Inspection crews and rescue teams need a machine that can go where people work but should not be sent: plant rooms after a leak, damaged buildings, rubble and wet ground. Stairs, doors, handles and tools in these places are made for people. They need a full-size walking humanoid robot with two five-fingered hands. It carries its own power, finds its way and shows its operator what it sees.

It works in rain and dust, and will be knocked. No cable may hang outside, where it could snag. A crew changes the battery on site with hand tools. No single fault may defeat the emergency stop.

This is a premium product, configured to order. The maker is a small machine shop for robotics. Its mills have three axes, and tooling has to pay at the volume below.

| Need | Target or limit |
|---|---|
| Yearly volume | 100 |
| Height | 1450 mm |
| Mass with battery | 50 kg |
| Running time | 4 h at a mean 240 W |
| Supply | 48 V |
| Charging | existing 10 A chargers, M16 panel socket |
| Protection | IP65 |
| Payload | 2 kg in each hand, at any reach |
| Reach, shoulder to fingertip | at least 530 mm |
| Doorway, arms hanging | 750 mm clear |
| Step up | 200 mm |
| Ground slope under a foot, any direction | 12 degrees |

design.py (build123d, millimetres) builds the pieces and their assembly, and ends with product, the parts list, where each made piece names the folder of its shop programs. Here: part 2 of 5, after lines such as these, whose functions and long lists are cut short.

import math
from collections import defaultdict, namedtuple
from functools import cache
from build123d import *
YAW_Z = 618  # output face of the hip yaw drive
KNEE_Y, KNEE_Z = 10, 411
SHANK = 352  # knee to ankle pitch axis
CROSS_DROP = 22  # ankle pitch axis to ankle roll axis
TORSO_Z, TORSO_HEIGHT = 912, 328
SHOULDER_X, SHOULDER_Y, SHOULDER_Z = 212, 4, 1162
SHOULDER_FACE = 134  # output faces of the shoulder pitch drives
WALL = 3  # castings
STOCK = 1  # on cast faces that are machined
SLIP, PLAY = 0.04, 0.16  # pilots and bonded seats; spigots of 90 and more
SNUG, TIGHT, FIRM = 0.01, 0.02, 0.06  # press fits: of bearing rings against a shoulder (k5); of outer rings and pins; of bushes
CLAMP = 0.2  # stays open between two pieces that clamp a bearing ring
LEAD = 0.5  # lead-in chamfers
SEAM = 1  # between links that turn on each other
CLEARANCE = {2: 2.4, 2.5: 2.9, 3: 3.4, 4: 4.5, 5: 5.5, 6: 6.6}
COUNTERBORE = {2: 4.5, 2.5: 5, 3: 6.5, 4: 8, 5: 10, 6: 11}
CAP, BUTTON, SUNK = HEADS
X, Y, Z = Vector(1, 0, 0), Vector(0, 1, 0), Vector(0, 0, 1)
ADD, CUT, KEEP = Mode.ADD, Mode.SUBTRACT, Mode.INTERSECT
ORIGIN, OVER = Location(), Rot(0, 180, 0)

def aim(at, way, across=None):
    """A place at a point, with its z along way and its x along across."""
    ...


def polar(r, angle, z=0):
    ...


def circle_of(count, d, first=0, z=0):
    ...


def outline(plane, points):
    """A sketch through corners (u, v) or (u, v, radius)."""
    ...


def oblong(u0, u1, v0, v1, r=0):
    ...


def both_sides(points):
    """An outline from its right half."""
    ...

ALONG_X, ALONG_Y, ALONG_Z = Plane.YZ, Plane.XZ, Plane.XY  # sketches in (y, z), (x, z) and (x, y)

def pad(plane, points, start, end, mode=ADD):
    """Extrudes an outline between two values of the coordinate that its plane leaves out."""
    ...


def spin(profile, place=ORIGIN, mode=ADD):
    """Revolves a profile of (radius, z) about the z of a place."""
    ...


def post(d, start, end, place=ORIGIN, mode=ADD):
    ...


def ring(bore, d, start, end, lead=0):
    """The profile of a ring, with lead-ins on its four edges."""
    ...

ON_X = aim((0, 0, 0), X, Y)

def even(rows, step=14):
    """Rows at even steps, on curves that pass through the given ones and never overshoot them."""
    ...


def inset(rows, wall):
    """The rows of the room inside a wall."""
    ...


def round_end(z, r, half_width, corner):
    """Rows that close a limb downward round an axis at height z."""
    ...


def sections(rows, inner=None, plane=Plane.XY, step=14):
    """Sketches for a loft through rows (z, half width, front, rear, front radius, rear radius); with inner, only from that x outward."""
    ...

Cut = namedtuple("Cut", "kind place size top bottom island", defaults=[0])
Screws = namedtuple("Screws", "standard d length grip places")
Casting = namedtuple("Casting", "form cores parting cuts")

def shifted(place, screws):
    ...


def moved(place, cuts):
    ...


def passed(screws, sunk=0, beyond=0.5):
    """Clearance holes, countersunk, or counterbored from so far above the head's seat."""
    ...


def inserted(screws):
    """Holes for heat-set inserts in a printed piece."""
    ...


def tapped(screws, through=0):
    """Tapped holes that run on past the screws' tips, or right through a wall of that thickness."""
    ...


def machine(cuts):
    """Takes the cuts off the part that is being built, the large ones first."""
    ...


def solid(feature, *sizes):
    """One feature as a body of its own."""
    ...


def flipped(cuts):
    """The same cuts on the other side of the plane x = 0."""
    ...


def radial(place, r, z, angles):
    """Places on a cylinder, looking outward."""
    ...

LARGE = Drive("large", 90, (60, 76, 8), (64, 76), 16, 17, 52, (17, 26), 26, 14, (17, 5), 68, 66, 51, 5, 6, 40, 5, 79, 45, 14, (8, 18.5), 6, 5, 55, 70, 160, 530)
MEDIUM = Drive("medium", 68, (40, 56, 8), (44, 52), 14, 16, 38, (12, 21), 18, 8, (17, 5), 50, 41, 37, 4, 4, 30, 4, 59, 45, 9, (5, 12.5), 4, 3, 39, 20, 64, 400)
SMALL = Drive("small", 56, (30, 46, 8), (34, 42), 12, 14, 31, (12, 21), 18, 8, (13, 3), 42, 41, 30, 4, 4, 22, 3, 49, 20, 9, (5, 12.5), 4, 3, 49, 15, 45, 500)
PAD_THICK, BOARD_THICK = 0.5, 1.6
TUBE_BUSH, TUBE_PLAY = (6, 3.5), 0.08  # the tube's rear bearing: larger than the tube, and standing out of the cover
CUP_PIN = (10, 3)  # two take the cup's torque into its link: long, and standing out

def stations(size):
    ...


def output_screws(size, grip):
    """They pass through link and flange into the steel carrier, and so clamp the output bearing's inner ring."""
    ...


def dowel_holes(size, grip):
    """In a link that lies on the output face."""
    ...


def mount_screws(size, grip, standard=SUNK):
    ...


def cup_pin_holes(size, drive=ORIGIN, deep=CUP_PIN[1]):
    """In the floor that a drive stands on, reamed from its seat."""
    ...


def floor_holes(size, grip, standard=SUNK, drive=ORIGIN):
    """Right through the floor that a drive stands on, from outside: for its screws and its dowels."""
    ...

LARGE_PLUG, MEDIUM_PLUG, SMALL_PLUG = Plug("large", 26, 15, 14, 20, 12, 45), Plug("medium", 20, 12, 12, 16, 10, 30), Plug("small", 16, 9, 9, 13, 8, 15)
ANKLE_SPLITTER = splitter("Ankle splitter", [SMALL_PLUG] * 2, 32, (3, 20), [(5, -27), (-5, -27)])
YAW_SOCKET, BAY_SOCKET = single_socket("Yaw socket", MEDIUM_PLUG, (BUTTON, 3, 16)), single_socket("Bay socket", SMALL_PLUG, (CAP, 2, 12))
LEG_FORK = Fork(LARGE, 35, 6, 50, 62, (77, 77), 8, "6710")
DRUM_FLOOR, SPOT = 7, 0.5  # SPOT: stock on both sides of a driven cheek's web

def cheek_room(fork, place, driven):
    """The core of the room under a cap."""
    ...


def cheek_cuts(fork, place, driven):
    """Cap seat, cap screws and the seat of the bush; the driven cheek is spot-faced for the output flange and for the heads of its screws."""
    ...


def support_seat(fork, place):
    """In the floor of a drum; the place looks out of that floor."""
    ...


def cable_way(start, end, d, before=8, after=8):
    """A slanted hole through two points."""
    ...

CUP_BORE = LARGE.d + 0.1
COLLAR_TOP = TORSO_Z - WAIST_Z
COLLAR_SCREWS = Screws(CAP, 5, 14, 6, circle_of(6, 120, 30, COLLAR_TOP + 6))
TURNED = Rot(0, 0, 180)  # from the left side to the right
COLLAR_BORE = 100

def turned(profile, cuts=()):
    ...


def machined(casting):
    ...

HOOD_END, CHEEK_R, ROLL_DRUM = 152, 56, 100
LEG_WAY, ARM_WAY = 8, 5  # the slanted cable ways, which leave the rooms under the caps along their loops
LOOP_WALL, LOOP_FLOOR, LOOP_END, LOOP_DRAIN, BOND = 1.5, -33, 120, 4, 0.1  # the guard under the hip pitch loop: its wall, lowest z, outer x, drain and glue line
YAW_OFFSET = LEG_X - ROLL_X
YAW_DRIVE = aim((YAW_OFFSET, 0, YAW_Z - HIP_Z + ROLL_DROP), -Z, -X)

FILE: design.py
SLEEVE_D, SLEEVE_BORE, SLEEVE_TOP, SPIGOT = 103, 96, -84, 15  # z as for the yaw drive
DRUM_AXIS = aim((0, 0, 0), Y, -Z)
SLEEVE_SCREWS = Screws(SUNK, 4, 10, 3.3, radial(ORIGIN, SLEEVE_D / 2 - 0.2, -76, range(0, 360, 45)))
BAND_SCREWS = Screws(SUNK, 2.5, 6, 3.3, radial(ORIGIN, SLEEVE_D / 2 - 0.2, -17, range(0, 360, 45)))
YAW_REAR = stations(LARGE).rear
SLEEVE = [(SLEEVE_BORE / 2 + LEAD, -6), (SLEEVE_D / 2 - LEAD, -6), (SLEEVE_D / 2, -6.5), (SLEEVE_D / 2, SLEEVE_TOP + LEAD), (SLEEVE_D / 2 - LEAD, SLEEVE_TOP), (SLEEVE_BORE / 2 + LEAD, SLEEVE_TOP),
          (SLEEVE_BORE / 2, SLEEVE_TOP + LEAD), (SLEEVE_BORE / 2, YAW_REAR - 6), (32, YAW_REAR - 6), (32, YAW_REAR), (CUP_BORE / 2, YAW_REAR), (CUP_BORE / 2, YAW_REAR + 3), (SLEEVE_BORE / 2, YAW_REAR + 5), (SLEEVE_BORE / 2, -6.5)]
SLEEVE_TURN = Rot(0, 0, 22.5)  # of its four flats, from its screws
SLEEVE_HOLES = [*floor_holes(LARGE, 6), *passed(SLEEVE_SCREWS), *passed(BAND_SCREWS), Cut("drill", radial(ORIGIN, SLEEVE_D / 2, YAW_REAR + 8.5, [0])[0], 16, 1, -8)]
SLEEVE_CUTS = [*moved(SLEEVE_TURN.inverse(), SLEEVE_HOLES), *(Cut("pocket", p, oblong(-7, 7, -16, 16, 6), 1, -0.8) for p in radial(ORIGIN, SLEEVE_D / 2, -37, range(0, 360, 90)))]
BAND = [(CUP_BORE / 2, -SEAM), (SLEEVE_D / 2 - LEAD, -SEAM), (SLEEVE_D / 2, -1.5), (SLEEVE_D / 2, -6), (SLEEVE_BORE / 2 - PLAY / 2, -6), (SLEEVE_BORE / 2 - PLAY / 2, -22.5), (SLEEVE_BORE / 2 - LEAD, -23), (CUP_BORE / 2 + LEAD, -23), (CUP_BORE / 2, -22.5)]
# Hip yaw's hard stop: two pins in the thigh hub meet the ends of the band's notches at 35 degrees
YAW_STOP, YAW_STOPS = (5, 12), circle_of(2, 95.8, 0, -4.5)
YAW_NOTCH = [tuple(polar(r, a))[:2] for r, a in ((40, -38.2), (75, -38.2), (75, 38.2), (40, 38.2))]
BAND_CUTS = [*tapped(BAND_SCREWS, 3), *(Cut("pocket", Rot(0, 0, a), YAW_NOTCH, 0, -5) for a in (0, 180)),
             Cut("drill", radial(ORIGIN, SLEEVE_D / 2, -3.5, [90])[0], 2, 0.5, -2)]  # the small hole marks the joint's zero
NECK_ROOF = YAW_DRIVE.position.Z - SLEEVE_TOP - 1.5  # the yaw drive's socket hangs under it
YAW_SOCKET_AT = aim((YAW_OFFSET + 3, 22, NECK_ROOF - MEDIUM_PLUG.thick / 2), X, Y)


def drum_cuts(fork, axis, standard=SUNK):
    """The seat of a drive in a drum, its screws, its dowels and its support bearing."""
    drive = axis * Pos(0, 0, fork.gap)
    return [Cut("bore", drive, fork.size.d + 0.1, -SEAM, stations(fork.size).rear), *floor_holes(fork.size, DRUM_FLOOR, standard, drive), *support_seat(fork, axis * OVER)]


def drum_core(fork, axis):
    return solid(post, fork.size.d - 2 * STOCK, fork.gap + stations(fork.size).rear + STOCK, 120, axis)


@cache
def roll_housing_casting():
    half, top = LEG_FORK.gap - SEAM, YAW_DRIVE.position.Z - SLEEVE_TOP
    leg = Pos(YAW_OFFSET, 0)
    with BuildPart() as form:
        post(SLEEVE_D, top + 4, -20, leg)
        pad(ALONG_Y, [(-60, -70), (80, -70), (66, -53), (40, -25), (-60, -25)], -half, half, KEEP)
        spin([(0, -half), (47, -half), (ROLL_DRUM / 2, 3 - half), (ROLL_DRUM / 2, half - 1), (49, half), (0, half)], DRUM_AXIS)
        post(SLEEVE_D, top - STOCK, top + 4, leg)
        post(SLEEVE_BORE + 2 * STOCK, top - SPIGOT - STOCK, top, leg)
    with BuildPart() as neck:
        pad(ALONG_Z, oblong(-20, 40, -26.5, 25, 14), -70, -30)
        post(79, -120, NECK_ROOF, leg)
    spigot = YAW_DRIVE * Pos(0, 0, SLEEVE_TOP)
    cuts = [*drum_cuts(LEG_FORK, DRUM_AXIS), Cut("face", spigot, 0, SPIGOT + 5, SPIGOT), Cut("mill", spigot, SLEEVE_D + 8, SPIGOT + 1, 0, SLEEVE_BORE - PLAY), *tapped(shifted(YAW_DRIVE, SLEEVE_SCREWS), 8.5),
            *tapped(shifted(YAW_SOCKET_AT, YAW_SOCKET.screws))]
    return Casting(form.part, [(drum_core(LEG_FORK, DRUM_AXIS), Y), (neck.part, -Z)], Plane((0, 0, 0), z_dir=Y), cuts)


def make_roll_housing():
    return machined(roll_housing_casting())


def make_yaw_sleeve():
    return turned(SLEEVE, SLEEVE_CUTS)


def make_yaw_band():
    return turned(BAND, BAND_CUTS)


def make_plug_cover():
    """Over the sleeve's service hole, on the inner side of the leg."""
    with BuildPart() as part:
        pad(ALONG_Z, [(40, -24), (51, -24), (57, -17, 4), (57, 17, 4), (51, 24), (40, 24)], -70, -9)
        post(SLEEVE_D + 0.2, -80, 0, mode=CUT)
    return part.part


# ---------------------------------------------------------------- thigh; its origin is the middle of the knee axis
THIGH_TOP = YAW_Z - 8 - KNEE_Z
THIGH = [(THIGH_TOP + STOCK, 51.5, -61.5, 41.5, 51, 51), (175, 51, -61.5, 45, 46, 44), (149, 49.5, -61, 46, 36, 32), (120, 48, -61, 31, 26, 20), (92, 47, -60.5, 21, 19, 12),
         (64, 46, -60, 27, 12, 8), (42, 46, -59.5, 41, 8, 6), (22, 46, -58.5, 52, 6, 5)]
KNEE_R, KNEE_HALF, TONGUE = 56, 46, 30
KNEE_AXIS = aim((0, 0, 0), X, -Z)
HUB_FACE = aim((0, -KNEE_Y, YAW_Z - KNEE_Z), -Z, X)  # the yaw drive's output
LUG_HALF, LUG_Y, LUG_SCREW, LUG_DOWEL, LUG_END = 8, 40, 53, 20, 61
HUB = [(6, -4.5), (8.2, -4.5), (8.5 - SLIP / 2, -4.2), (8.5 - SLIP / 2, 0), (SLEEVE_D / 2 - LEAD, 0), (SLEEVE_D / 2, LEAD), (SLEEVE_D / 2, 8), (46.5, 8), (46.5, LUG_END), (33, LUG_END), (33, 8), (6, 8)]
THIGH_JOINTS = [(-52, 94), (-51.5, 33), (13, 84)]  # (y, z) of the screws that join the halves; both legs have their heads on +x
BOSS_D = 12
KNEE_SLOT = Cut("pocket", aim((KNEE_HALF - 1, 0, -45), X, Y) * Rot(0, 0, 30), oblong(-5, 5, -1.75, 1.75, 1.6), 5, 0)  # under the cap
KNEE_CABLE = [Vector(45.5, -23, 12), Vector(38.5, -22, 34)]


def joining_screws(spots, side):
    return Screws(CAP, 4, 16, 7, [aim((7 * side, y, z), X * side, Y) for y, z in spots])


def joining_bosses(spots):
    """Leaves them standing in a core, each tied to the nearer wall."""
    r = BOSS_D / 2
    for y, z in spots:
        pad(ALONG_X, oblong(y - r - BOSS_D * (y < 0), y + r + BOSS_D * (y > 0), z - r, z + r, r), -10, 60, CUT)


def lug_screws(side):
    return Screws(CAP, 5, 12, 5, [aim((side * (LUG_HALF + 5), s * LUG_Y - KNEE_Y, YAW_Z - KNEE_Z - LUG_SCREW), X * side, Y) for s in (1, -1)])


LUG_DOWELS = [aim((0, s * LUG_Y - KNEE_Y, YAW_Z - KNEE_Z - LUG_DOWEL), X, Y) for s in (1, -1)]
HUB_CUTS = [*(Cut("pocket", Rot(0, 0, a), oblong(LUG_HALF, 52, -56, 56, 8), LUG_END + 1, 8) for a in (0, 180)), *passed(output_screws(LARGE, 6), 3), *dowel_holes(LARGE, 8),
            *tapped(shifted(HUB_FACE.inverse(), lug_screws(1)), 2 * LUG_HALF + 2), *(Cut("ream", HUB_FACE.inverse() * p, 6, LUG_HALF, -LUG_HALF - 0.5) for p in LUG_DOWELS),
            *(Cut("ream", p, YAW_STOP[0], 12.5, 4) for p in YAW_STOPS)]


def make_thigh_hub():
    return turned(HUB, HUB_CUTS)


def half_casting(form, cores, cuts, side):
    """A half shell from its +x half; it parts at its stock."""
    if side < 0:
        form, cores = form.mirror(Plane.YZ), [(core.mirror(Plane.YZ), -way) for core, way in cores]
    return Casting(form, cores, Plane((-side * STOCK, 0, 0), z_dir=X * side), cuts)


INWARD = aim((0, 0, 0), -X, Y)  # looks at the joint face of a +x half; its x is y, and its y is -z


@cache
def thigh_casting(side):
    """side 1 is screwed to the knee drive, side -1 runs in the support bearing."""
    gap, seat = LEG_FORK.gap, LEG_FORK.seat + STOCK
    with BuildPart() as form:
        loft(sections(THIGH + round_end(0, KNEE_R, KNEE_HALF, 4), -STOCK))
        spin([(0, 44), (49, 44), (42, 48.5), (40, seat), (0, seat)], KNEE_AXIS)
    with BuildPart() as room:
        rows = inset(THIGH, WALL)
        loft(sections([(THIGH_TOP + 4, *rows[0][1:]), *rows[1:]] + round_end(0, KNEE_R - WALL, KNEE_HALF - WALL, 2), -4))
        post(77, gap - SPOT * (side > 0), 60, KNEE_AXIS, CUT)
        joining_bosses(THIGH_JOINTS)
        for place in (*LUG_DOWELS, *(Pos(-LUG_HALF - 5, 0) * p for p in lug_screws(1).places)):
            pad(ALONG_X, oblong(place.position.Y - 7 - 9 * (place.position.Y < 0), place.position.Y + 7 + 9 * (place.position.Y > 0), place.position.Z - 7.5, place.position.Z + 7.5, 5), LUG_HALF - STOCK, 60, CUT)
        pad(ALONG_X, [(-70, -70), (70, -70), (70, 72), (0, 72), (0, 12), (-70, 12)], -4, TONGUE + SEAM)
        post(2 * KNEE_R - 3, -4, TONGUE + SEAM, KNEE_AXIS)
    cuts = [Cut("face", INWARD, 0, 5, 0), Cut("pocket", INWARD, oblong(-80, 65, -THIGH_TOP - 24, -THIGH_TOP, 9), 1, -53)]
    for s in (1, -1):
        y = s * LUG_Y - KNEE_Y
        cuts.append(Cut("pocket", INWARD, oblong(min(y - 12 * s, y + 7.3 * s), max(y - 12 * s, y + 7.3 * s), -THIGH_TOP - 6, LUG_END - THIGH_TOP, 4.5), 1, -LUG_HALF))
    cuts += [Cut("ream", p * OVER, 6, -LUG_HALF, -LUG_HALF - 8) for p in LUG_DOWELS] + passed(lug_screws(1), 40)
    cuts += [*cheek_cuts(LEG_FORK, KNEE_AXIS, side > 0), KNEE_SLOT]
    if side > 0:
        cuts += passed(joining_screws(THIGH_JOINTS, 1), 42)
    else:
        cuts = flipped(cuts + [cable_way(*KNEE_CABLE, LEG_WAY, 4, 4)]) + tapped(joining_screws(THIGH_JOINTS, 1))
    return half_casting(form.part, [(room.part, -X), (cheek_room(LEG_FORK, KNEE_AXIS, side > 0), X)], cuts, side)


def make_thigh(side):
    return machined(thigh_casting(side))


# ---------------------------------------------------------------- shank; same origin
SHANK_ROWS = [(12, 45.5, -52, 10, 5, 5), (-19, 45.5, -57, 18, 5, 5), (-50, 45, -60.5, 22, 6, 5), (-66, 45, -61.5, 29, 7, 6), (-81, 44.5, -62.5, 44, 8, 7), (-101, 44, -62.5, 53, 10, 8),
              (-122, 43.5, -62, 56, 12, 8), (-150, 42.5, -61.5, 51, 13, 8), (-181, 41.5, -59.5, 42, 14, 8), (-221, 39, -53.5, 33, 14, 7), (-261, 35, -46.5, 30, 11, 6), (-326, 31.5, -31, 28, 5, 4)]
ANKLE_R, ANKLE_HALF, CROSS_HALF = 24, 31, 20
ANKLE_AXIS = aim((0, 0, -SHANK), X, Y)
CALF_SEAT = 36  # the ankle drives' rear faces, from the middle
CALF = {-1: (-1, -126), 1: (-4, -184)}  # (y, z) of the ankle drive that each half carries
SHANK_JOINTS = [(-54, -90), (-47, -217), (-23, -326), (46, -108)]
CALF_SWELL = {-1: {-81: 0.5, -101: 1.5, -122: 2.5, -150: 2, -181: 0.5}, 1: {-122: 1, -150: 2, -181: 4, -221: 4.5, -261: 1}}  # by z: round its drive, a half's side wall is so much thicker inward
CALF_SCREWS = mount_screws(SMALL, 2.5, CAP)
SPLITTER_SEAT, SPLITTER_RIB = 34, oblong(8, 18, -104, -71, 4)  # in the floor half
ANKLE_SPLITTER_AT = aim((SMALL_PLUG.wide / 2 - SPLITTER_SEAT, -14, -80), -Y, X)
CRANK, CRANK_THICK, HEEL_LEVER = 32, 6, 36
CRANK_RISE = {-1: 5, 1: 0}  # degrees, with the foot level; so the long link stays off the lower drive
PIN_D, PIN_HALF, PIN_WASHER = 10, 27, (5.3, 12, 1)


def ankle_drive(side):
    """The drive on that half; its output looks toward the other half, its notch forward."""
    return aim((side * (CALF_SEAT + stations(SMALL).rear), *CALF[side]), -X * side, -Y)


def ankle_screws(side):
    return Screws(BUTTON, 5, 8, PIN_WASHER[2], [aim((side * (PIN_HALF + PIN_WASHER[2]), 0, -SHANK), X * side, Y)])


def cheek_clearance(more):
    """What the thigh's cheek takes of the shank."""
    with BuildPart() as part:
        post(2 * (KNEE_R + 1.5 + more), TONGUE - more, 70, KNEE_AXIS)
        pad(ALONG_X, [(-80, -19 - more), (-15, -19 - more), (-15, 0.6 - KNEE_R - more), (80, -KNEE_R - 25 - more), (80, 40), (-80, 40)], TONGUE - more, 70)
    return part.part


@cache
def shank_moulding(side):
    """Form and cores of a half, drawn on +x."""
    floor = -stations(LARGE).rear - LEG_FORK.gap
    with BuildPart() as form:
        loft(sections(SHANK_ROWS + round_end(-SHANK, ANKLE_R, ANKLE_HALF, 3), -STOCK))
        add(cheek_clearance(0), mode=CUT)
        spin([(0, -STOCK), (KNEE_R - 2.5, -STOCK), (KNEE_R - 2.5, TONGUE), (48.5, TONGUE), (48.5, LEG_FORK.gap - SEAM), (0, LEG_FORK.gap - SEAM)], KNEE_AXIS)
    with BuildPart() as room:
        rows = [(z, w - CALF_SWELL[side].get(z, 0), *rest) for z, w, *rest in inset(SHANK_ROWS, WALL)[1:]]
        loft(sections(rows + round_end(-SHANK, ANKLE_R - WALL, ANKLE_HALF - WALL, 2), -4))
        add(cheek_clearance(WALL), mode=CUT)
        pad(ALONG_X, oblong(-70, -45, -33, -15), TONGUE - WALL, 70, CUT)
        post(2 * (KNEE_R - 2.5 - WALL), -4, floor, KNEE_AXIS)
        post(LARGE.d + 7, floor - 3, 60, KNEE_AXIS, CUT)
        post(LARGE.d - 2 * STOCK, 0, 60 if side > 0 else floor - STOCK, KNEE_AXIS)
        joining_bosses(SHANK_JOINTS)
        if side < 0:
            pad(ALONG_X, SPLITTER_RIB, SPLITTER_SEAT, 60, CUT)
        post(22, CROSS_HALF - STOCK, 60, ANKLE_AXIS, CUT)
        pad(ALONG_Y, [(-4, -334), (14, -334, 4), (21, -350), (21, -390), (-4, -390)], -50, -11.5)
        pad(ALONG_Y, oblong(-4, 21, -390, -363.5), -12, 12)
        pad(ALONG_Y, [(-4, -143), (37, -143, 6), (37, -192), (30, -260), (27, -330), (27, -390), (-4, -390)], 11.5 + 7, 80)
        pad(ALONG_Y, oblong(-4, 21, -390, -340), 11.5, 20)
        pad(ALONG_Y, oblong(-4, 27, -390, -358), 13, 20)
        pad(ALONG_X, [(23, -348), (23, -323, 20), (34, -298), (45, -298), (45, -356)], -4, 60)  # room for the heel bolt
        post(SMALL.d + 5, CALF_SEAT - 2, 60, aim((0, *CALF[side]), X), CUT)
    return form.part, [(room.part, -X)]


def shank_casting(side, heads):
    """side 1 lets the knee drive's output through, side -1 carries that drive. heads: the half that takes the heads of the joining screws."""
    gap, seat = LEG_FORK.gap, aim((0, *CALF[side]), -X, Y)
    cuts = [Cut("face", INWARD, 0, 5, 0), Cut("mill", seat, SMALL.d + 0.1, -CALF_SEAT + 5, -CALF_SEAT), Cut("mill", seat, SMALL.tube + TUBE_BUSH[0] + 1, -CALF_SEAT + 1, -CALF_SEAT - TUBE_BUSH[1] - 0.2),
            Cut("mill", ANKLE_AXIS * OVER, 22.4, -CROSS_HALF + 2, -CROSS_HALF - 0.1), Cut("ream", ANKLE_AXIS * OVER, PIN_D, -CROSS_HALF - 0.1, -PIN_HALF - 0.5), Cut("mill", ANKLE_AXIS, PIN_WASHER[1] + 0.5, ANKLE_HALF + 1, PIN_HALF)]
    for k, (y, z) in CALF.items():
        spots = [aim((0, y, z), X, Y) * Pos(p.position.X, p.position.Y) for p in mount_screws(SMALL, 0).places]
        cuts += [Cut("drill", p, 5.5, 46, 36) for p in spots if k != side]
        a, b = spots[0].position - Vector(0, y, z), 42 if k < 0 else 40
        cuts += [Cut("pocket", aim((0, y + s * a.Y, z), X, Y), oblong(-1.1, 1.1, -a.Z, a.Z, 1.05), 46, b) for s in (1, -1)]
    cuts = (cuts if side > 0 else flipped(cuts)) + passed(shifted(ankle_drive(side), CALF_SCREWS), 7)
    cuts += cup_pin_holes(SMALL, ankle_drive(side), CUP_PIN[1] - 0.3)  # the lowest of these comes through the wall
    if side > 0:
        cuts.append(Cut("bore", KNEE_AXIS, LARGE.d + 0.1, gap - SEAM, gap - 12))
    else:
        drive = KNEE_AXIS * Pos(0, 0, gap)
        cuts += [Cut("bore", drive, LARGE.d + 0.1, stations(LARGE).rear + 3, stations(LARGE).rear), *drum_cuts(LEG_FORK, KNEE_AXIS)[1:], *tapped(shifted(ANKLE_SPLITTER_AT, ANKLE_SPLITTER.screws))]
        cuts.append(Cut("pocket", drive, oblong(LARGE.d / 2 - 7, LARGE.d / 2 + 9, -6, 6, 4), stations(LARGE).rear + 4, stations(LARGE).rear))  # lets the harness out of the drive's seat
    screws = joining_screws(SHANK_JOINTS, heads)
    return half_casting(*shank_moulding(side), cuts + (passed(screws, 40) if side == heads else tapped(screws)), side)


def make_shank(side, heads):
    return machined(shank_casting(side, heads))


# ---------------------------------------------------------------- ankle linkage
BALL_BORE, BALL_D, BALL_WIDE, EYE_D, EYE_THICK = 6, 13, 9, 16, 5  # GEG6C
LINK_THICK = {1: 5, -1: 6}
TOWER_HALF, HEEL_BOLT, LINK_BOW = 8.5, 40, 11  # HEEL_BOLT: the length of its shoulder
HEEL_BALL = (HEEL_BOLT - BALL_WIDE) / 2
# Each ball sits on a plain ground shank of steel right beside a shoulder: 1400 N at peak bend it with 300 MPa.
STUD_D, HEEL_SLEEVE_D = 8, 10
HEEL_SLEEVE = ring(BALL_BORE + SNUG, HEEL_SLEEVE_D + 2 * TIGHT, BALL_WIDE / 2 - HEEL_BALL, HEEL_BALL - BALL_WIDE / 2, LEAD)
CRANK_SCREWS = output_screws(SMALL, CRANK_THICK)._replace(standard=SUNK)
CRANK_BALL = Pos(-CRANK, 0, CRANK_THICK + BALL_WIDE / 2)  # about the drive's output
BALL_SCREW = Screws(BUTTON, 4, 5, CLAMP, [Pos(0, 0, BALL_WIDE / 2)])  # it and the stud are drawn about the middle of their ball
STUD_END, STUD_HEAD = BALL_WIDE / 2 - CLAMP, -BALL_WIDE / 2 - CRANK_THICK

STUD = [(0, STUD_END), (BALL_BORE / 2 - 0.3, STUD_END), (BALL_BORE / 2, STUD_END - 0.3), (BALL_BORE / 2, -BALL_WIDE / 2 - 0.5, 0.5), (STUD_D / 2 - 0.3, -BALL_WIDE / 2 - 0.5), (STUD_D / 2 + TIGHT, -BALL_WIDE / 2 - 0.8),
        (STUD_D / 2 + TIGHT, STUD_HEAD + 0.5), (5, STUD_HEAD + 0.5), (5, STUD_HEAD - 0.5), (0, STUD_HEAD - 0.5)]
STUD_CUTS = tapped(BALL_SCREW)
CRANK_CUTS = [*passed(CRANK_SCREWS), *dowel_holes(SMALL, CRANK_THICK), Cut("ream", Pos(-CRANK, 0, 0), STUD_D, CRANK_THICK, -0.5), Cut("mill", Pos(-CRANK, 0, 0) * OVER, 10.5, 1, -0.5)]
CRANK_PLAN, CRANK_PILOT = [(16.5, 21.5, 16), (-CRANK - 7.5, 6, 7), (-CRANK - 7.5, -6, 7), (16.5, -21.5, 16)], (SMALL.pilot[0] - SLIP, -2.5)


def make_crank():
    with BuildPart() as part:
        pad(ALONG_Z, CRANK_PLAN, 0, CRANK_THICK)
        post(*CRANK_PILOT, 0)
        machine(CRANK_CUTS)
    return part.part


def crank_at(side):
    return ankle_drive(side) * Rot(0, 0, -side * CRANK_RISE[side])


def link_ends(side):
    """The middles of the balls on the crank and on the heel."""
    return (crank_at(side) * CRANK_BALL).position, Vector(-side * HEEL_BALL, HEEL_LEVER, -SHANK)


def link_length(side):
    top, bottom = link_ends(side)
    return (top - bottom).length


def link_cuts(side):
    return [Cut("ream", Pos(x, 0), EYE_D - 2 * TIGHT, LINK_THICK[side] / 2, -LINK_THICK[side] / 2 - 0.5) for x in (0, link_length(side))]


def make_ankle_link(side):
    """The upper drive's link is bowed round the lower drive."""
    length, bow = link_length(side), LINK_BOW * (side < 0)
    spine = [(0, 0), (24, bow), (60, bow), (length, 0)] if bow else [(0, 0), (length, 0)]
    with BuildPart() as part:
        with BuildSketch():
            add(outline(Plane.XY, [(x, y + s * 5.5, 30 * (0 < x < length)) for s in (1, -1) for x, y in spine[::s]]))
            with Locations((0, 0), (length, 0)):
                Circle(11)
        extrude(amount=LINK_THICK[side] / 2, both=True)
        machine(link_cuts(side))
    return part.part


def make_heel_bolt():
    """A shoulder screw to ISO 7379; z = 0 is under its head."""
    with BuildPart() as part:
        spin([(0, 4.5), (4.5, 4.5), (5, 4), (5, 0), (BALL_BORE / 2 - 0.01, 0), (BALL_BORE / 2 - 0.01, -HEEL_BOLT), (2.5, -HEEL_BOLT), (2.5, -HEEL_BOLT - 9), (2, -HEEL_BOLT - 9.5), (0, -HEEL_BOLT - 9.5)])
        with BuildSketch(Plane.XY.offset(4.5)):
            RegularPolygon(1.5, 6, major_radius=False)
        extrude(amount=-2.5, mode=CUT)
    return part.part


def make_heel_nut():
    with BuildPart() as part:
        with BuildSketch():
            RegularPolygon(4, 6, major_radius=False)
            Circle(2.5, mode=CUT)
        extrude(amount=4.7)
    return part.part


def make_link_ball():
    with BuildPart() as part:
        Sphere(BALL_D / 2)
        spin(ring(BALL_BORE + 0.02, 20, -BALL_WIDE / 2, BALL_WIDE / 2), mode=KEEP)
    return part.part


def make_link_race():
    with BuildPart() as part:
        Cylinder(EYE_D / 2, EYE_THICK)
        Sphere(BALL_D / 2 + 0.03, mode=CUT)
    return part.part


# ---------------------------------------------------------------- cross and foot; the origin is the middle of the ankle pitch axis
CROSS_R, CROSS_LONG, NEEDLE = 10, 16, (10, 14, 12)  # HK1012-2RS
ROLL_PIN, HEEL_AXIS = aim((0, 0, -CROSS_DROP), Y, X), aim((0, HEEL_LEVER, 0), X, Y)
NEEDLE_SEAT, RACE_D = NEEDLE[1] - 0.015, PIN_D - 0.004  # N6 and h6, as drawn cups ask
CROSS_CUTS = [Cut("ream", axis, NEEDLE_SEAT, half, -half - 0.5) for axis, half in ((ON_X, CROSS_HALF), (ROLL_PIN, CROSS_LONG))]
PIN = [(0, PIN_HALF), (PIN_D / 2 - LEAD, PIN_HALF), (RACE_D / 2, PIN_HALF - LEAD), (RACE_D / 2, LEAD - PIN_HALF), (PIN_D / 2 - LEAD, -PIN_HALF), (0, -PIN_HALF)]
PIN_CUTS = [c for side in (1, -1) for c in tapped(shifted(ANKLE_AXIS.inverse(), ankle_screws(side)))]
FLOOR = SHANK - KNEE_Z
SOLE_THICK, FOOT_TOP = 3, FLOOR + 20
TOE, ARCH, HEEL, FOOT_HALF = -117, (-44, 37), 87, 42
FOOT_PLAN = both_sides([(33, TOE, 6), (FOOT_HALF, -67, 40), (FOOT_HALF, ARCH[0], 6), (31, -3, 90), (FOOT_HALF, ARCH[1], 4), (38, HEEL, 4)])
LUG_FRONT, LUG_REAR = -27, 45
BRACKET_SCREWS = Screws(CAP, 5, 12, 5, [aim((x, y, FOOT_TOP - 5), -Z, X) for x in (8.5, -8.5) for y in (-21.5, 24)])
FOOT_CUTS = passed(BRACKET_SCREWS, 12)
BRACKET_CUTS = [*tapped(BRACKET_SCREWS), Cut("ream", ROLL_PIN, PIN_D - TIGHT, LUG_REAR, LUG_FRONT - 0.5), Cut("ream", HEEL_AXIS, HEEL_SLEEVE_D, TOWER_HALF, -TOWER_HALF - 0.5)]
CROSS_FRONT = both_sides([(CROSS_R, -CROSS_DROP - CROSS_R, CROSS_R - 0.1), (CROSS_R, -CROSS_R, 4.5), (CROSS_HALF, -CROSS_R), (CROSS_HALF, CROSS_R)])
CROSS_SIDE = both_sides([(CROSS_LONG, -CROSS_DROP - CROSS_R), (CROSS_LONG, CROSS_R - CROSS_DROP), (CROSS_R, CROSS_R - CROSS_DROP, 4.5), (CROSS_R, CROSS_R, CROSS_R - 0.1)])
BRACKET_HALF, BRACKET_GAP, BRACKET_FLOOR, TOWER_R = 13, CROSS_LONG + 0.1, FOOT_TOP + 3, 9
BRACKET_SIDE = [(LUG_FRONT, FOOT_TOP), (LUG_REAR, FOOT_TOP), (LUG_REAR, TOWER_R, 8), (HEEL_LEVER - TOWER_R, TOWER_R, 8), (HEEL_LEVER - TOWER_R, -12, 5), (BRACKET_GAP, -12),
                (BRACKET_GAP, BRACKET_FLOOR, 4.5), (-BRACKET_GAP, BRACKET_FLOOR, 4.5), (-BRACKET_GAP, -8), (LUG_FRONT, -8)]
BRACKET_NOSE = both_sides([(15, FOOT_TOP - 1), (15, -21), (3, -7)])
TOWER_STEPS = [Cut("pocket", aim((0, 0, 0), X * s, Z), oblong(-13, 16, -s * 36 - 20, -s * 36 + 20, 6), BRACKET_HALF + 1, TOWER_HALF) for s in (1, -1)]
FOOT_UNDER = FLOOR + SOLE_THICK
FOOT_SIDE = [(TOE - 1, FOOT_UNDER), (ARCH[0], FOOT_UNDER), (-24, FOOT_UNDER + 7, 30), (18, FOOT_UNDER + 7, 30), (ARCH[1], FOOT_UNDER), (HEEL + 1, FOOT_UNDER), (HEEL + 1, FOOT_TOP - 3), (52, FOOT_TOP),
             (-36, FOOT_TOP, 60), (TOE - 1, FOOT_UNDER + 6)]


def make_ankle_cross():
    with BuildPart() as part:
        pad(ALONG_Y, CROSS_FRONT, -CROSS_LONG, CROSS_LONG)
        pad(ALONG_X, CROSS_SIDE, -CROSS_HALF, CROSS_HALF, KEEP)
        machine(CROSS_CUTS)
    return part.part


def make_ankle_pin():
    return turned(PIN, PIN_CUTS)


def make_foot_bracket():
    with BuildPart() as part:
        pad(ALONG_X, BRACKET_SIDE, -BRACKET_HALF, BRACKET_HALF)
        with BuildPart(mode=CUT):
            pad(ALONG_Y, oblong(-14, 14, -25, -7.5), LUG_FRONT - 1, 1 - BRACKET_GAP)
            pad(ALONG_Y, BRACKET_NOSE, -30, 0, CUT)
        machine([*TOWER_STEPS, *BRACKET_CUTS])
    return part.part


def make_foot():
    with BuildPart() as part:
        pad(ALONG_Z, FOOT_PLAN, FOOT_UNDER, FOOT_TOP)
        pad(ALONG_X, FOOT_SIDE, -50, 50, KEEP)
        machine(FOOT_CUTS)
    return part.part


SOLES = {"toe": both_sides([(32.5, TOE + 0.5, 6), (FOOT_HALF - 0.5, -67, 40), (FOOT_HALF - 0.5, ARCH[0] - 2, 2)]), "heel": both_sides([(FOOT_HALF - 1, ARCH[1] + 1, 2), (37.5, HEEL - 0.5, 4)])}
TREAD_PITCH, TREAD_GAP, TREAD_SPINE = 14, 3, 12  # grooves from both edges leave lugs on a spine


def make_sole(which):
    first, *_, last = sorted(p[1] for p in SOLES[which])
    count = round((last - first) / TREAD_PITCH)
    with BuildPart() as part:
        pad(ALONG_Z, SOLES[which], 0, SOLE_THICK)
        for y in (first + (last - first) * k / count for k in range(1, count)):
            for s in (1, -1):
                pad(ALONG_Z, oblong(s * TREAD_SPINE, s * (FOOT_HALF + 3), y - TREAD_GAP / 2, y + TREAD_GAP / 2, 1), -1, SOLE_THICK + 1, CUT)
    return part.part


# ---------------------------------------------------------------- torso; its origin is on the waist axis, under its base
TORSO_HALF, TORSO_DEEP, FRAME_WALL, BASE_THICK = 123, 76, 4, 6
EAVES, RIDGE_HALF = 298, 58
COVER_FOAM, COVER_GAP, SEAL_WASHERS = 3, 2, {3: (3.2, 6), 4: (4.5, 7)}  # on the frame's milled rims; bonded seal washers set the gap
CORD, CORD_GROOVE, WINDOW_GAP, WINDOW_RIM = 2, (2.7, 1.3), 0.25, (3.5, 1.5)  # the battery's O-ring, its groove, and the milled window with its raised rim
COVER_Y = TORSO_DEEP + COVER_GAP
FRONT_Y, BACK_Y, SHIELD_Y = -102, 104, -115
PITCH_DRIVE = aim((SHOULDER_FACE, SHOULDER_Y, SHOULDER_Z - TORSO_Z), X, Z)
PITCH_DRIVES = {1: PITCH_DRIVE, -1: aim((-SHOULDER_FACE, SHOULDER_Y, SHOULDER_Z - TORSO_Z), -X, Z)}
PLATE_THICK, PITCH_BOSS = 10, MEDIUM.d + 8  # a shoulder pitch drive takes its plate on the bench, and that is screwed in from the open front and back
PLATE_END = stations(MEDIUM).rear - PLATE_THICK
PLATE = ring(36, MEDIUM.d, PLATE_END, stations(MEDIUM).rear, LEAD)
PLATE_SCREWS = Screws(SUNK, 4, 12, 3.7, radial(ORIGIN, PITCH_BOSS / 2 - 0.3, PLATE_END + PLATE_THICK / 2, (68, 112, 248, 292)))
# Both arms' harnesses lie in coils round the shoulder pitch axis, in a cage between the two plates
CAGE_AT, CAGE_SEAT, CAGE_PLAY = Pos(0, SHOULDER_Y, SHOULDER_Z - TORSO_Z), MEDIUM.d - 10, 0.3
CAGE_WINDOW, CAGE_LUG = oblong(-50, 50, -22, 14, 4), (19, 7, 8)  # in its back, for winding the coils in; the lug in that window: wide, its two holes, and high
CAGE_PEG, PEG_R = (3, 4), 24  # a peg at each end: across, long, and how far under the axis
CAGE_LEAD, LEAD_EXIT = Vector(57, 28, 0), 8  # where the left pitch drive's own lead leaves it, and that hole
COIL_R, COIL_TURNS, COIL_PITCH, COIL_START, COIL_GRIP = 22.5, 6, 4.5, 8, 4.5  # the last two: x of the first turn, and of the grommet in the lug
COIL_GRIPS = {s: Pos(s * COIL_GRIP, COIL_R, CAGE_LUG[2] / 2) * OVER for s in (1, -1)}
PLATE_CUTS = [*floor_holes(MEDIUM, PLATE_THICK), *tapped(PLATE_SCREWS), Cut("drill", Pos(-PEG_R, 0, PLATE_END) * OVER, CAGE_PEG[0] + 1, 0, -PLATE_THICK - 0.5)]
BATTERY_HALF, BATTERY_Z, BATTERY_TOP = 70.5, 54, 166
RAIL, RAIL_Y, DECK_Z, DECK_THICK, LEDGE_X = (228, 16, 8), 58, 172, 3, 103
RAIL_Z, RAIL_BACK = BATTERY_Z - RAIL[2], RAIL_Y - RAIL[1] / 2  # the rails' seats are milled from the open front and back
HOIST_X, HOIST_Y, HOIST_Z, HOIST_RIB = 108, (-50, 62), 302.5, 294
NECK_Y = 2
COVER_SPOTS = [(s * x, z) for x, z in ((78, 13), (81, 29), (62, 312)) for s in (1, -1)]
FRONT_SCREWS = Screws(CAP, 4, 12, WALL + COVER_GAP, [aim((x, -COVER_Y - WALL, z), -Y, X) for x, z in COVER_SPOTS])
BACK_SCREWS = Screws(CAP, 4, 12, WALL + COVER_GAP, [aim((x, COVER_Y + WALL, z), Y, X) for x, z in COVER_SPOTS])
# Along their sides the covers are screwed to lugs behind the rims, the front one from inside
SIDE_SPOTS = {end: [(s * x, z) for x, z in spots for s in (1, -1)] for end, spots in ((-1, ((109, 76), (109, 132), (109, 202), (95, 293))), (1, ((109, 100), (109, 186), (HOIST_X, EAVES))))}
RIM_LUG = 4.5  # thick, and twice as wide
FRONT_SIDE_SCREWS = Screws(SUNK, 3, 10, RIM_LUG + COVER_GAP, [aim((x, RIM_LUG - TORSO_DEEP, z), Y, X) for x, z in SIDE_SPOTS[-1]])
BACK_SIDE_SCREWS = Screws(CAP, 3, 10, FRAME_WALL + COVER_GAP, [aim((x, COVER_Y + FRAME_WALL, z), Y, X) for x, z in SIDE_SPOTS[1]])  # their tips stay in the lugs, off the battery
RAIL_SCREWS = Screws(CAP, 3, 22, RAIL[1], [aim((x, s * (RAIL_BACK + RAIL[1]), RAIL_Z + RAIL[2] / 2), Y * s, X) for s in (1, -1) for x in (-LEDGE_X - 4, LEDGE_X + 4)])
DECK_SCREWS = Screws(CAP, 4, 8, DECK_THICK, [Pos(s * HOIST_X, y, DECK_Z + DECK_THICK) for s in (1, -1) for y in HOIST_Y])  # drill, tap and driver come through the hoist's threads
BATTERY_SCREWS = Screws(SUNK, 5, 12, FRAME_WALL, [aim((-TORSO_HALF, y, 100), -X, Y) for y in (-40, 40)])
SOCKET_SCREWS = Screws(SUNK, 3, 10, FRAME_WALL, [aim((-TORSO_HALF, y, 153), -X, Y) for y in (-58, -38)])
NECK_SCREWS = Screws(CAP, 4, 12, FRAME_WALL, [aim(polar(33, a, TORSO_HEIGHT - FRAME_WALL) + Y * NECK_Y, -Z, X) for a in range(45, 360, 90)])
ROOF_WAY = Vector(TORSO_HEIGHT - EAVES, 0, TORSO_HALF - RIDGE_HALF).normalized()
CORNER_R, CORNER_WAY = 14, Vector(math.cos(math.radians(40)), 0, -math.sin(math.radians(40)))


def on_roof(spots):
    return [aim((s * x, y, EAVES + (TORSO_HALF - x) * ROOF_WAY.X / ROOF_WAY.Z), (s * ROOF_WAY.X, 0, ROOF_WAY.Z), Y) for s in (1, -1) for x, y in spots]


# These screws shut the threads for hoist and equipment.
HOIST_SCREWS = Screws(CAP, 6, 8, 0, [Pos(s * HOIST_X, y, HOIST_Z) for s in (1, -1) for y in HOIST_Y])
ROOF_SCREWS = Screws(BUTTON, 3, 5, 0, on_roof([*((79, y) for y in (-57, -19, 19, 57)), (98, -26), (98, 26)]))
SILL_SCREWS = Screws(BUTTON, 3, 5, 0, [aim((s * (TORSO_HALF - CORNER_R * (1 - CORNER_WAY.X)), y, CORNER_R * (1 + CORNER_WAY.Z)), (s * CORNER_WAY.X, 0, CORNER_WAY.Z), Y) for s in (1, -1) for y in (-59, 12, 34)])


def torso_outline(less=0):
    return both_sides([(TORSO_HALF - less, less * BASE_THICK / FRAME_WALL, CORNER_R - less), (TORSO_HALF - less, EAVES - 0.64 * less, 8 - less), (RIDGE_HALF - 0.22 * less, TORSO_HEIGHT - less, 12 - less)])


def battery_outline(more=0):
    return oblong(-BATTERY_HALF - more, BATTERY_HALF + more, BATTERY_Z - more, BATTERY_TOP + more, 6 + more)


def make_shoulder_plate():
    return turned(PLATE, PLATE_CUTS)


def make_shoulder_loop_cage():
    """It slides in through a shoulder's bore and lies in both bosses. The plates shut it in, and keep it from turning by its pegs."""
    r, half, (wide, hole, high), (peg, long) = CAGE_SEAT / 2 - CAGE_PLAY, SHOULDER_FACE + PLATE_END - CAGE_PLAY, CAGE_LUG, CAGE_PEG
    with BuildPart() as part:
        spin(ring(2 * (r - LOOP_WALL), 2 * r, -half, half, CAGE_PLAY), ON_X)
        with BuildPart(mode=CUT):
            pad(ALONG_Y, CAGE_WINDOW, 0, r + 1)
            pad(ALONG_Y, oblong(-wide / 2, wide / 2, -high / 2, r), 0, r + 1, CUT)
        pad(ALONG_Z, oblong(-wide / 2, wide / 2, COIL_R - hole / 2 - LOOP_WALL, r - LEAD, 1), -high / 2, high / 2)
        machine([Cut("drill", grip, hole, high, 0) for grip in COIL_GRIPS.values()])
        for side in (ORIGIN, TURNED):
            boss = r - LEAD - PEG_R
            spin([(0, half - long), (boss, half - long), (boss, half - CAGE_PLAY), (peg / 2, half - CAGE_PLAY), (peg / 2, half + long - LEAD), (peg / 2 - LEAD, half + long), (0, half + long)], side * Pos(0, 0, -PEG_R) * ON_X)
            post(LEAD_EXIT, -WALL, WALL, side * aim(CAGE_LEAD, Y), CUT)
    return part.part


def cover_bosses(plane, start, end):
    """Leaves them standing in a core, each tied to the roof or the base by a web."""
    for x, z in COVER_SPOTS:
        for points in (oblong(x - 4.5, x + 4.5, z - 4.5, z + 4.5, 4), oblong(x - 1.5, x + 1.5, z, z + (16 if z > EAVES else -min(z - 1, 15)))):
            pad(plane, points, start, end, CUT)


def rim_lug(x, z):
    """Its outline, tied to the roof or to the side."""
    if z > EAVES - 2 * RIM_LUG:
        return oblong(x - RIM_LUG, x + RIM_LUG, z - RIM_LUG, TORSO_HEIGHT, 4)
    return oblong(x - math.copysign(RIM_LUG, x), math.copysign(TORSO_HALF + 2, x), z - RIM_LUG, z + RIM_LUG, 4)


@cache
def frame_casting():
    deep = TORSO_DEEP + STOCK
    lugs = [(end, rim_lug(x, z)) for end, spots in SIDE_SPOTS.items() for x, z in spots if z < HOIST_RIB]
    with BuildPart() as form:
        pad(ALONG_Y, torso_outline(), -deep, deep)
        pad(ALONG_Z, oblong(-100, 100, -deep, deep), -STOCK, 0)
        pad(ALONG_X, oblong(-deep, deep, BATTERY_Z - WINDOW_RIM[0], BATTERY_TOP + WINDOW_RIM[0]), TORSO_HALF - 1, TORSO_HALF + WINDOW_RIM[1])
        for drive in PITCH_DRIVES.values():
            spin([(0, -14), (47, -14), (47, -11.5), (42.5, -8, 5), (41.5, 0), (0, 0)], drive)
    with BuildPart() as room:
        pad(ALONG_Y, torso_outline(FRAME_WALL), -130, 130)
        for s, drive in PITCH_DRIVES.items():
            post(PITCH_BOSS, PLATE_END - WALL, 0, drive, CUT)
            for top in (RAIL_Z + STOCK, DECK_Z):
                pad(ALONG_Y, oblong(s * LEDGE_X, s * 125, top - 5, top, 1.5), -TORSO_DEEP + 2, TORSO_DEEP - 2, CUT)
            pad(ALONG_Y, oblong(s * LEDGE_X, s * (LEDGE_X + 8), RAIL_Z - 3, BATTERY_Z - 0.7, 1.5), -RAIL_BACK - STOCK, RAIL_BACK + STOCK, CUT)
            pad(ALONG_Y, oblong(s * (HOIST_X - 6), s * 125, HOIST_RIB, TORSO_HEIGHT, 2), -deep, deep, CUT)
        cover_bosses(ALONG_Y, -deep, deep)
        for end, lug in lugs:
            pad(ALONG_Y, lug, *sorted((end * (TORSO_DEEP - RIM_LUG), end * deep)), CUT)
    with BuildPart() as rear:  # each core reaches through the other to the back of the far rim's lugs
        pad(ALONG_Y, oblong(-200, 200, -30, 370), SHOULDER_Y, 200)
        for end, lug in lugs:
            pad(ALONG_Y, lug, -TORSO_DEEP, TORSO_DEEP, CUT if end > 0 else ADD)
    cores = [(room.part & rear.part, Y), (room.part - rear.part, -Y)]
    cuts = [Cut("face", OVER, 0, 5, 0), Cut("bore", OVER, COLLAR_BORE, 0, -BASE_THICK - 0.5), *(Cut("drill", p * OVER, CLEARANCE[5], BASE_THICK, -0.5) for p in shifted(Pos(0, 0, -COLLAR_TOP), COLLAR_SCREWS).places)]
    for s, drive in PITCH_DRIVES.items():
        with BuildPart() as slide:
            post(MEDIUM.d - 2 * STOCK, PLATE_END + STOCK, 60, drive)
            post(CAGE_SEAT, PLATE_END - WALL, 60, drive)
        cores.append((slide.part, X * s))
        cuts += [Cut("mill", drive, 86, 2, -SEAM), Cut("bore", drive, MEDIUM.d + 0.1, -SEAM, PLATE_END), *passed(shifted(drive, PLATE_SCREWS))]
    cores.append((solid(pad, ALONG_X, battery_outline(WINDOW_GAP - STOCK), TORSO_HALF - FRAME_WALL, 200), X))
    cuts.append(Cut("window", ON_X, battery_outline(WINDOW_GAP), TORSO_HALF + WINDOW_RIM[1], TORSO_HALF - FRAME_WALL - 0.5))
    with BuildPart() as roof:  # the neck's hole, and level seats round the hoist's threads
        post(48, TORSO_HEIGHT - FRAME_WALL, 400, Pos(0, NECK_Y))
        pad(ALONG_Z, oblong(-TORSO_HALF, TORSO_HALF, -deep, deep), TORSO_HEIGHT + 10, 400)
        for place in HOIST_SCREWS.places:
            post(COUNTERBORE[6], 0, 60, place)
    cores.append((roof.part, Z))
    cores.append((solid(post, COLLAR_BORE - 2 * STOCK, -60, BASE_THICK), -Z))
    for end in (1, -1):
        rim = aim((0, 0, 0), Y * end, Z)
        cuts += [Cut("face", rim, 0, deep + 4, TORSO_DEEP), *(Cut("pocket", rim, oblong(RAIL_Z, RAIL_Z + 14, s * 95, s * (RAIL[0] / 2 + 4.3), 4), deep, RAIL_BACK) for s in (1, -1))]
    cuts += [*passed(FRONT_SIDE_SCREWS._replace(grip=RIM_LUG)), *tapped(BACK_SIDE_SCREWS)]
    cuts += [*tapped(FRONT_SCREWS), *tapped(BACK_SCREWS), *tapped(RAIL_SCREWS), *tapped(DECK_SCREWS, 5), *passed(BATTERY_SCREWS), *passed(SOCKET_SCREWS), *tapped(HOIST_SCREWS, HOIST_Z - HOIST_RIB),
             *tapped(ROOF_SCREWS, FRAME_WALL), *tapped(SILL_SCREWS, BASE_THICK), *(Cut("drill", p * OVER, CLEARANCE[4], FRAME_WALL, -0.5) for p in NECK_SCREWS.places)]
    return Casting(form.part, cores, Plane((0, SHOULDER_Y, 0), z_dir=Y), cuts)


def make_torso_frame():
    return machined(frame_casting())


def make_cover_gasket(end):
    """Its ears hold the seal washers."""
    with BuildPart() as part:
        pad(ALONG_Z, torso_outline(0.3), 0, COVER_FOAM)
        with BuildPart(mode=CUT):
            pad(ALONG_Z, torso_outline(FRAME_WALL + 1), -1, 4)
            for x, z in COVER_SPOTS:
                pad(ALONG_Z, oblong(x - 6, x + 6, *((z - 6, TORSO_HEIGHT) if z > EAVES else (0, z + 6)), 5), -2, 5, CUT)
            for spot in SIDE_SPOTS[end]:
                pad(ALONG_Z, rim_lug(*spot), -2, 5, CUT)
        machine([Cut("drill", Pos(*spot), SEAL_WASHERS[d][1], 4, -1) for d, spots in ((4, COVER_SPOTS), (3, SIDE_SPOTS[end])) for spot in spots])
    return part.part


FRONT_FACE = both_sides([(89, 36, 8), (89, 268, 6), (52, 284, 8)])
BACK_FACE = both_sides([(98, 34, 16), (98, 286, 6), (52, 306, 8)])
GUARD_FROM, GUARD_TO = Vector(89, FRONT_Y), Vector(TORSO_HALF, -COVER_Y)
STRIP_PLANE = Plane((0, (FRONT_Y - COVER_Y) / 2 - 1.3, 20), x_dir=X, z_dir=(0, -36, FRONT_Y + COVER_Y))
STRIP = (122, 25)


def tray(face, y, wall=0, land=0):
    """A cover's body, from the frame's outline to its face at y; with a wall, the room in it; with a land."""
    s = math.copysign(1, y)
    less = [(x - math.copysign(wall * 0.45, x), z + (wall if z < 100 else -wall) * 0.5, r - wall / 2) for x, z, r in face]
    rim = torso_outline(wall * 1.35)
    ends = [outline(Plane.XZ, points).moved(Pos(0, at)) for points, at in ((rim, s * (COVER_Y + land - 0.3 * bool(wall))), (less, y - s * wall))]
    with BuildPart() as part:
        loft(ends, ruled=True)
        if land:
            extrude(ends[0], land + STOCK + wall, dir=-Y * s)
    return part.part


def guard_plane(side):
    way = (GUARD_TO - GUARD_FROM).normalized()
    return Plane((side * GUARD_FROM.X, GUARD_FROM.Y, 0), x_dir=(way.X, side * way.Y, 0), z_dir=(side * way.Y, -way.X, 0))


def guard_outline(side, more=0):
    wide = (GUARD_TO - GUARD_FROM).length
    return [(side * u, v, 2) for u, v in ((1.5 - more, 40 - more), (wide / 2, 27 - more), (wide - 1.5 + more, 46 - more), (wide - 1.5 + more, 176 + more), (1.5 - more, 128 + more))]


def make_front_cover():
    with BuildPart() as part:
        add(tray(FRONT_FACE, FRONT_Y))
        with BuildPart(mode=CUT):
            add(tray(FRONT_FACE, FRONT_Y, 3.5))
            for x, z in COVER_SPOTS:
                post(14, 0, 130, aim((x, 0, z), -Y), CUT)
            for spot in SIDE_SPOTS[-1]:
                pad(ALONG_Y, rim_lug(*spot), -130, 0, CUT)
        for side in (1, -1):
            extrude(outline(guard_plane(side).offset(-1), guard_outline(side, 0.2)), 3, dir=guard_plane(side).z_dir, mode=CUT)
        with BuildSketch(STRIP_PLANE.offset(-1)):
            SlotOverall(STRIP[0] + 0.4, STRIP[1] + 0.4)
        extrude(amount=3, mode=CUT)
        machine([*passed(FRONT_SCREWS, 25), *inserted(FRONT_SIDE_SCREWS), Cut("drill", aim((0, FRONT_Y, LAMP_Z), -Y), 8, 1, -5)])
    return part.part


def make_corner_guard(side):
    """Drawn on its seat; it is crowned across."""
    wide = (GUARD_TO - GUARD_FROM).length
    with BuildPart() as part:
        pad(ALONG_Z, guard_outline(side), -1, 5)
        pad(ALONG_Y, [(0, -1), (side * wide, -1), (side * wide, 0.2), (side * wide / 2, 3, 70), (0, 0.2)], 0, 200, KEEP)
    return part.part


def make_lower_strip():
    with BuildPart() as part:
        with BuildSketch():
            SlotOverall(*STRIP)
        extrude(amount=1.6)
        chamfer(part.edges().group_by(Axis.Z)[-1], 0.5)
    return part.part


# The shield's rows: z, half width, front, and its bevel's width and depth.
SHIELD = [(52, 50, -104.5, 5, 1.5), (57, 58, -110, 10, 7), (68, 65, SHIELD_Y, 17, 12), (112, 86, SHIELD_Y, 18, 12), (160, 106, SHIELD_Y, 16, 17), (200, 127, SHIELD_Y, 31, 27),
          (250, 127, SHIELD_Y, 31, 27), (275, 127, -110, 24, 23), (295, 125, -102, 16, 16), (313, 92, -91, 12, 8), (326, 64, -82, 6, 2)]
LAMP_Z = 257
SHIELD_SLOTS = [aim((s * 88.5, -106, 130), (s * 8, -10, -3), (s * 3, 0, 8)) for s in (1, -1)]  # in the bevels
NECKLINE = both_sides([(33, 317, 3), (44, 332)])
BEZEL = both_sides([(11, 212, 2), (39, 262, 4), (34, 292, 3)])
LENS = both_sides([(5, 222, 1), (29, 264, 2), (27, 283, 1)])


def on_shield(points, start, end, mode=ADD):
    """An outline laid on the curve of the chest, between two depths."""
    curve = [(SHIELD_Y, 200), (SHIELD_Y, 262, 110), (-101, 298)]
    with BuildPart() as part:
        pad(ALONG_Y, points, -130, -90)
        pad(ALONG_X, [(p[0] + start, *p[1:]) for p in curve] + [(p[0] + end, *p[1:]) for p in reversed(curve)], -60, 60, KEEP)
    add(part.part, mode=mode)


def shield_sections(rows, back):
    return [outline(Plane.XY.offset(z), both_sides([(w - wide, front, 5), (w, front + deep, min(5, deep)), (w, back)])) for z, w, front, wide, deep in even(rows, 11)]


def make_chest_shield():
    back = -COVER_Y - 0.2
    with BuildPart() as room:
        loft(shield_sections([(z, w - WALL - 1, front + WALL, wide - 2, deep - 1.5) for z, w, front, wide, deep in SHIELD[2:-2]], back + 2))
        on_shield(grown(BEZEL, 5), -8, 2 * WALL, CUT)
    with BuildPart() as part:
        loft(shield_sections(SHIELD, back))
        add(room.part, mode=CUT)
        for s in (1, -1):
            pad(ALONG_X, [(back - 5, 203), (-56, 203, 3), (-62, 292, 6), (back - 5, 292)], s * (TORSO_HALF + 2) - 1.7, s * (TORSO_HALF + 2) + 1.7)
        add(tray(FRONT_FACE, FRONT_Y).moved(Pos(0, -0.15)), mode=CUT)
        for side in (1, -1):
            extrude(outline(guard_plane(side).offset(-1), guard_outline(side, 0.3)), 4, dir=guard_plane(side).z_dir, mode=CUT)
        on_shield([(x + math.copysign(0.2, x), z + math.copysign(0.2, z - 250), r) for x, z, r in BEZEL], -8, 3, CUT)
        pad(ALONG_Y, NECKLINE, -120, -70, CUT)
        pad(ALONG_Y, oblong(-17, 17, LAMP_Z - 12, LAMP_Z + 12, 2), -120, -90, CUT)
        machine([*(Cut("drill", p, 9, 30, 0) for p in FRONT_SCREWS.places[-2:]), *(Cut("pocket", p, oblong(-11, 11, -1.5, 1.5, 1.4), 3, -1) for p in SHIELD_SLOTS)])
    return part.part


def make_chest_bezel():
    with BuildPart() as part:
        on_shield(BEZEL, -1, 2.9)
        pad(ALONG_Y, [(x + math.copysign(0.15, x), z + math.copysign(0.15, z - 250), r) for x, z, r in LENS], -130, -90, CUT)
    return part.part


def make_chest_lens():
    with BuildPart() as part:
        on_shield(LENS, 1, 2.9)
    return part.part


def make_block(wide, deep, high, r=1):
    """A bought unit that stands on z = 0."""
    with BuildPart() as part:
        pad(ALONG_Z, oblong(-wide / 2, wide / 2, -deep / 2, deep / 2, r), 0, high)
    return part.part


COMPUTER, COMPUTER_Z = (100, 87, 42), 242
COMPUTER_SCREWS = Screws(SUNK, 3, 10, WALL + 1, [aim((x, BACK_Y, COMPUTER_Z + z), Y, X) for x in (-28, 28) for z in (-36, 36)])
PORTS = {name: (aim((x, BACK_Y, z), Y, X), d) for name, x, z, d in (("Stop button", -72, 186, 16), ("Power button", -72, 222, 16), ("Charging socket", 72, 186, 16), ("Vent", 0, 60, 12))}
PANEL_THREAD = 8
FINS, FIN_PITCH, FIN = 8, 14, [(BACK_Y - 1, 100), (BACK_Y + 14, 118, 6), (BACK_Y + 14, 280, 6), (BACK_Y - 1, 298)]  # they shed the computer's 40 W


@cache
def back_casting():
    with BuildPart() as room:
        add(tray(BACK_FACE, BACK_Y, WALL, WALL))
        for x, z in COVER_SPOTS:
            post(14, 0, 130, aim((x, 0, z), Y), CUT)
        for x, z in SIDE_SPOTS[1]:
            post(12, 0, 130, aim((x, 0, z), Y), CUT)
        pad(ALONG_Y, oblong(-52, 52, COMPUTER_Z - 45, COMPUTER_Z + 45, 6), BACK_Y - WALL - 1 - STOCK, 130, CUT)
    seat = aim((0, BACK_Y - WALL - 1, COMPUTER_Z), -Y, X)
    cuts = [Cut("face", aim((0, COVER_Y, 0), -Y, X), 0, 5, 0), Cut("pocket", seat, oblong(-56, 56, -47, 47, 7), 3, 0), *passed(COMPUTER_SCREWS), *(Cut("drill", p, d + 0.2, 0, -WALL - 0.5) for p, d in PORTS.values())]
    cuts += [cut for screws in (BACK_SCREWS, BACK_SIDE_SCREWS) for cut in passed(screws, 25, 0.5 - COVER_GAP)]
    with BuildPart() as form:
        add(tray(BACK_FACE, BACK_Y, 0, WALL))
        for x in ((k - (FINS - 1) / 2) * FIN_PITCH for k in range(FINS)):
            pad(ALONG_X, FIN, x - 1, x + 1)
    return Casting(form.part, [(room.part, -Y)], Plane((0, COVER_Y - STOCK, 0), z_dir=Y), cuts)


def make_back_cover():
    return machined(back_casting())


def bought(part, cuts):
    """A bought unit with its tapped holes."""
    with BuildPart() as unit:
        add(part)
        machine([c._replace(kind="drill", top=c.top + 0.1) for c in cuts])
    return unit.part


COMPUTER_AT = aim((0, BACK_Y - WALL - 1, COMPUTER_Z), -Y, X)
COMPUTER_HOLES = tapped(shifted(COMPUTER_AT.inverse(), COMPUTER_SCREWS))


def make_computer():
    return bought(make_block(*COMPUTER, 5), COMPUTER_HOLES)


def make_panel_part(hole, head, high, deep):
    """A button, socket or vent; z = 0 is the outside of its wall."""
    with BuildPart() as part:
        spin([(0, high), (head / 2, high, 1.5), (head / 2, 0), (hole / 2, 0), (hole / 2, -PANEL_THREAD), (hole / 2 - 1, -PANEL_THREAD), (hole / 2 - 1, -deep), (0, -deep)])
    return part.part


def make_panel_nut(d):
    with BuildPart() as part:
        with BuildSketch():
            RegularPolygon(d / 2 + 1.5, 6, major_radius=False)
            Circle(d / 2, mode=CUT)
        extrude(amount=3)
    return part.part


CORD_X = TORSO_HALF - FRAME_WALL / 2
SOCKET_BOX = (-TORSO_HALF + FRAME_WALL, -100, -66, -30, 142, 164)
GUIDE_PINS = [aim((SOCKET_BOX[1], y, 153), X) for y in (-61, -35)]  # they centre the socket's floating insert on the pack

def make_battery():
    x0, x1, y0, y1, z0, z1 = SOCKET_BOX
    with BuildPart() as part:
        pad(ALONG_X, battery_outline(), x0, TORSO_HALF + 3)
        chamfer(part.edges().group_by(Axis.X)[-1] + part.edges().group_by(Axis.X)[0], 1)
        pad(ALONG_X, oblong(-80, y1 + 1, z0 - 1, 180), x0 - 1, x1, CUT)
        with BuildPart(mode=CUT):
            pad(ALONG_X, battery_outline(1), CORD_X - CORD_GROOVE[0] / 2, CORD_X + CORD_GROOVE[0] / 2)
            pad(ALONG_X, battery_outline(-CORD_GROOVE[1]), 0, 130, CUT)
        machine([Cut("drill", p, 4.2, 11, -1) for p in GUIDE_PINS])
    return bought(part.part, tapped(BATTERY_SCREWS))


def make_battery_seal():
    path = outline(ALONG_X.offset(CORD_X), battery_outline(CORD / 2 - CORD_GROOVE[1])).outer_wire()
    with BuildPart() as part:
        with BuildSketch(Plane(path @ 0, z_dir=path % 0)):
            Circle(CORD / 2)
        sweep(path=path)
    return part.part


def make_battery_socket():
    x0, x1, *face = SOCKET_BOX
    with BuildPart() as part:
        pad(ALONG_X, oblong(*face, 2), x0, x1)
        for place in GUIDE_PINS:
            spin([(0, 0), (2, 0), (2, 6), (0.7, 10), (0, 10)], place)
    return bought(part.part, tapped(SOCKET_SCREWS))


RAIL_CUTS = passed(shifted(Pos(0, -RAIL_Y), RAIL_SCREWS))[:2]


def make_battery_rail():
    with BuildPart() as part:
        pad(ALONG_Z, oblong(-RAIL[0] / 2, RAIL[0] / 2, -RAIL[1] / 2, RAIL[1] / 2), RAIL_Z, BATTERY_Z)
        machine(RAIL_CUTS)
    return part.part


POWER_BOARD, POWER_AT, STANDOFF = (160, 106), (0, -14), 7
POWER_Z = DECK_Z + DECK_THICK + STANDOFF
POWER_HOLES = [(x * (POWER_BOARD[0] / 2 - 5), y * (POWER_BOARD[1] / 2 - 5)) for x in (1, 0, -1) for y in (1, -1)]
PLUGS = {"battery plus": (-50, -38), "battery minus": (-64, -38), "trunk plus": (50, -29), "trunk minus": (66, -35), "left arm": (35, 23), "left shoulder": (51, 23), "right arm": (35, 35), "right shoulder": (51, 35),
         "left resistor": (47, -16), "right resistor": (47, 1), "charge": (-70, -16), "computer": (-6, 33), "signals": (46, 47), "sensor": (14, 46), "stop": (-36, 46), "lamp": (-14, 46),
         "bus": (74, 14), "power": (-56, 46), "pack": (-73, -26)}  # on the board
HEADER_HIGH, PLUG_HIGH, PLUG_PEG = 16, 22, Pos(3.5, -5.6)  # Molex Mega-Fit: header and mated plug from their board's underside, and the header's peg
BRAKE_FUSES = [(26, PLUGS[name][1]) for name in ("left resistor", "right resistor")]  # their holders have a peg
TRUNK_FUSE, FUSE_BOLTS, BOLT_HOLE = (35, -43), 30, 5.3  # a MIDI fuse: its middle, and its M5 bolts so far apart
TERMINALS = [f"{name} {pole}" for name in ("battery", "trunk") for pole in ("plus", "minus")]  # M5, for ring lugs
POWER_SCREWS = Screws(CAP, 3, 12, BOARD_THICK + STANDOFF, [Pos(POWER_AT[0] + x, POWER_AT[1] + y, POWER_Z + BOARD_THICK) for x, y in POWER_HOLES])
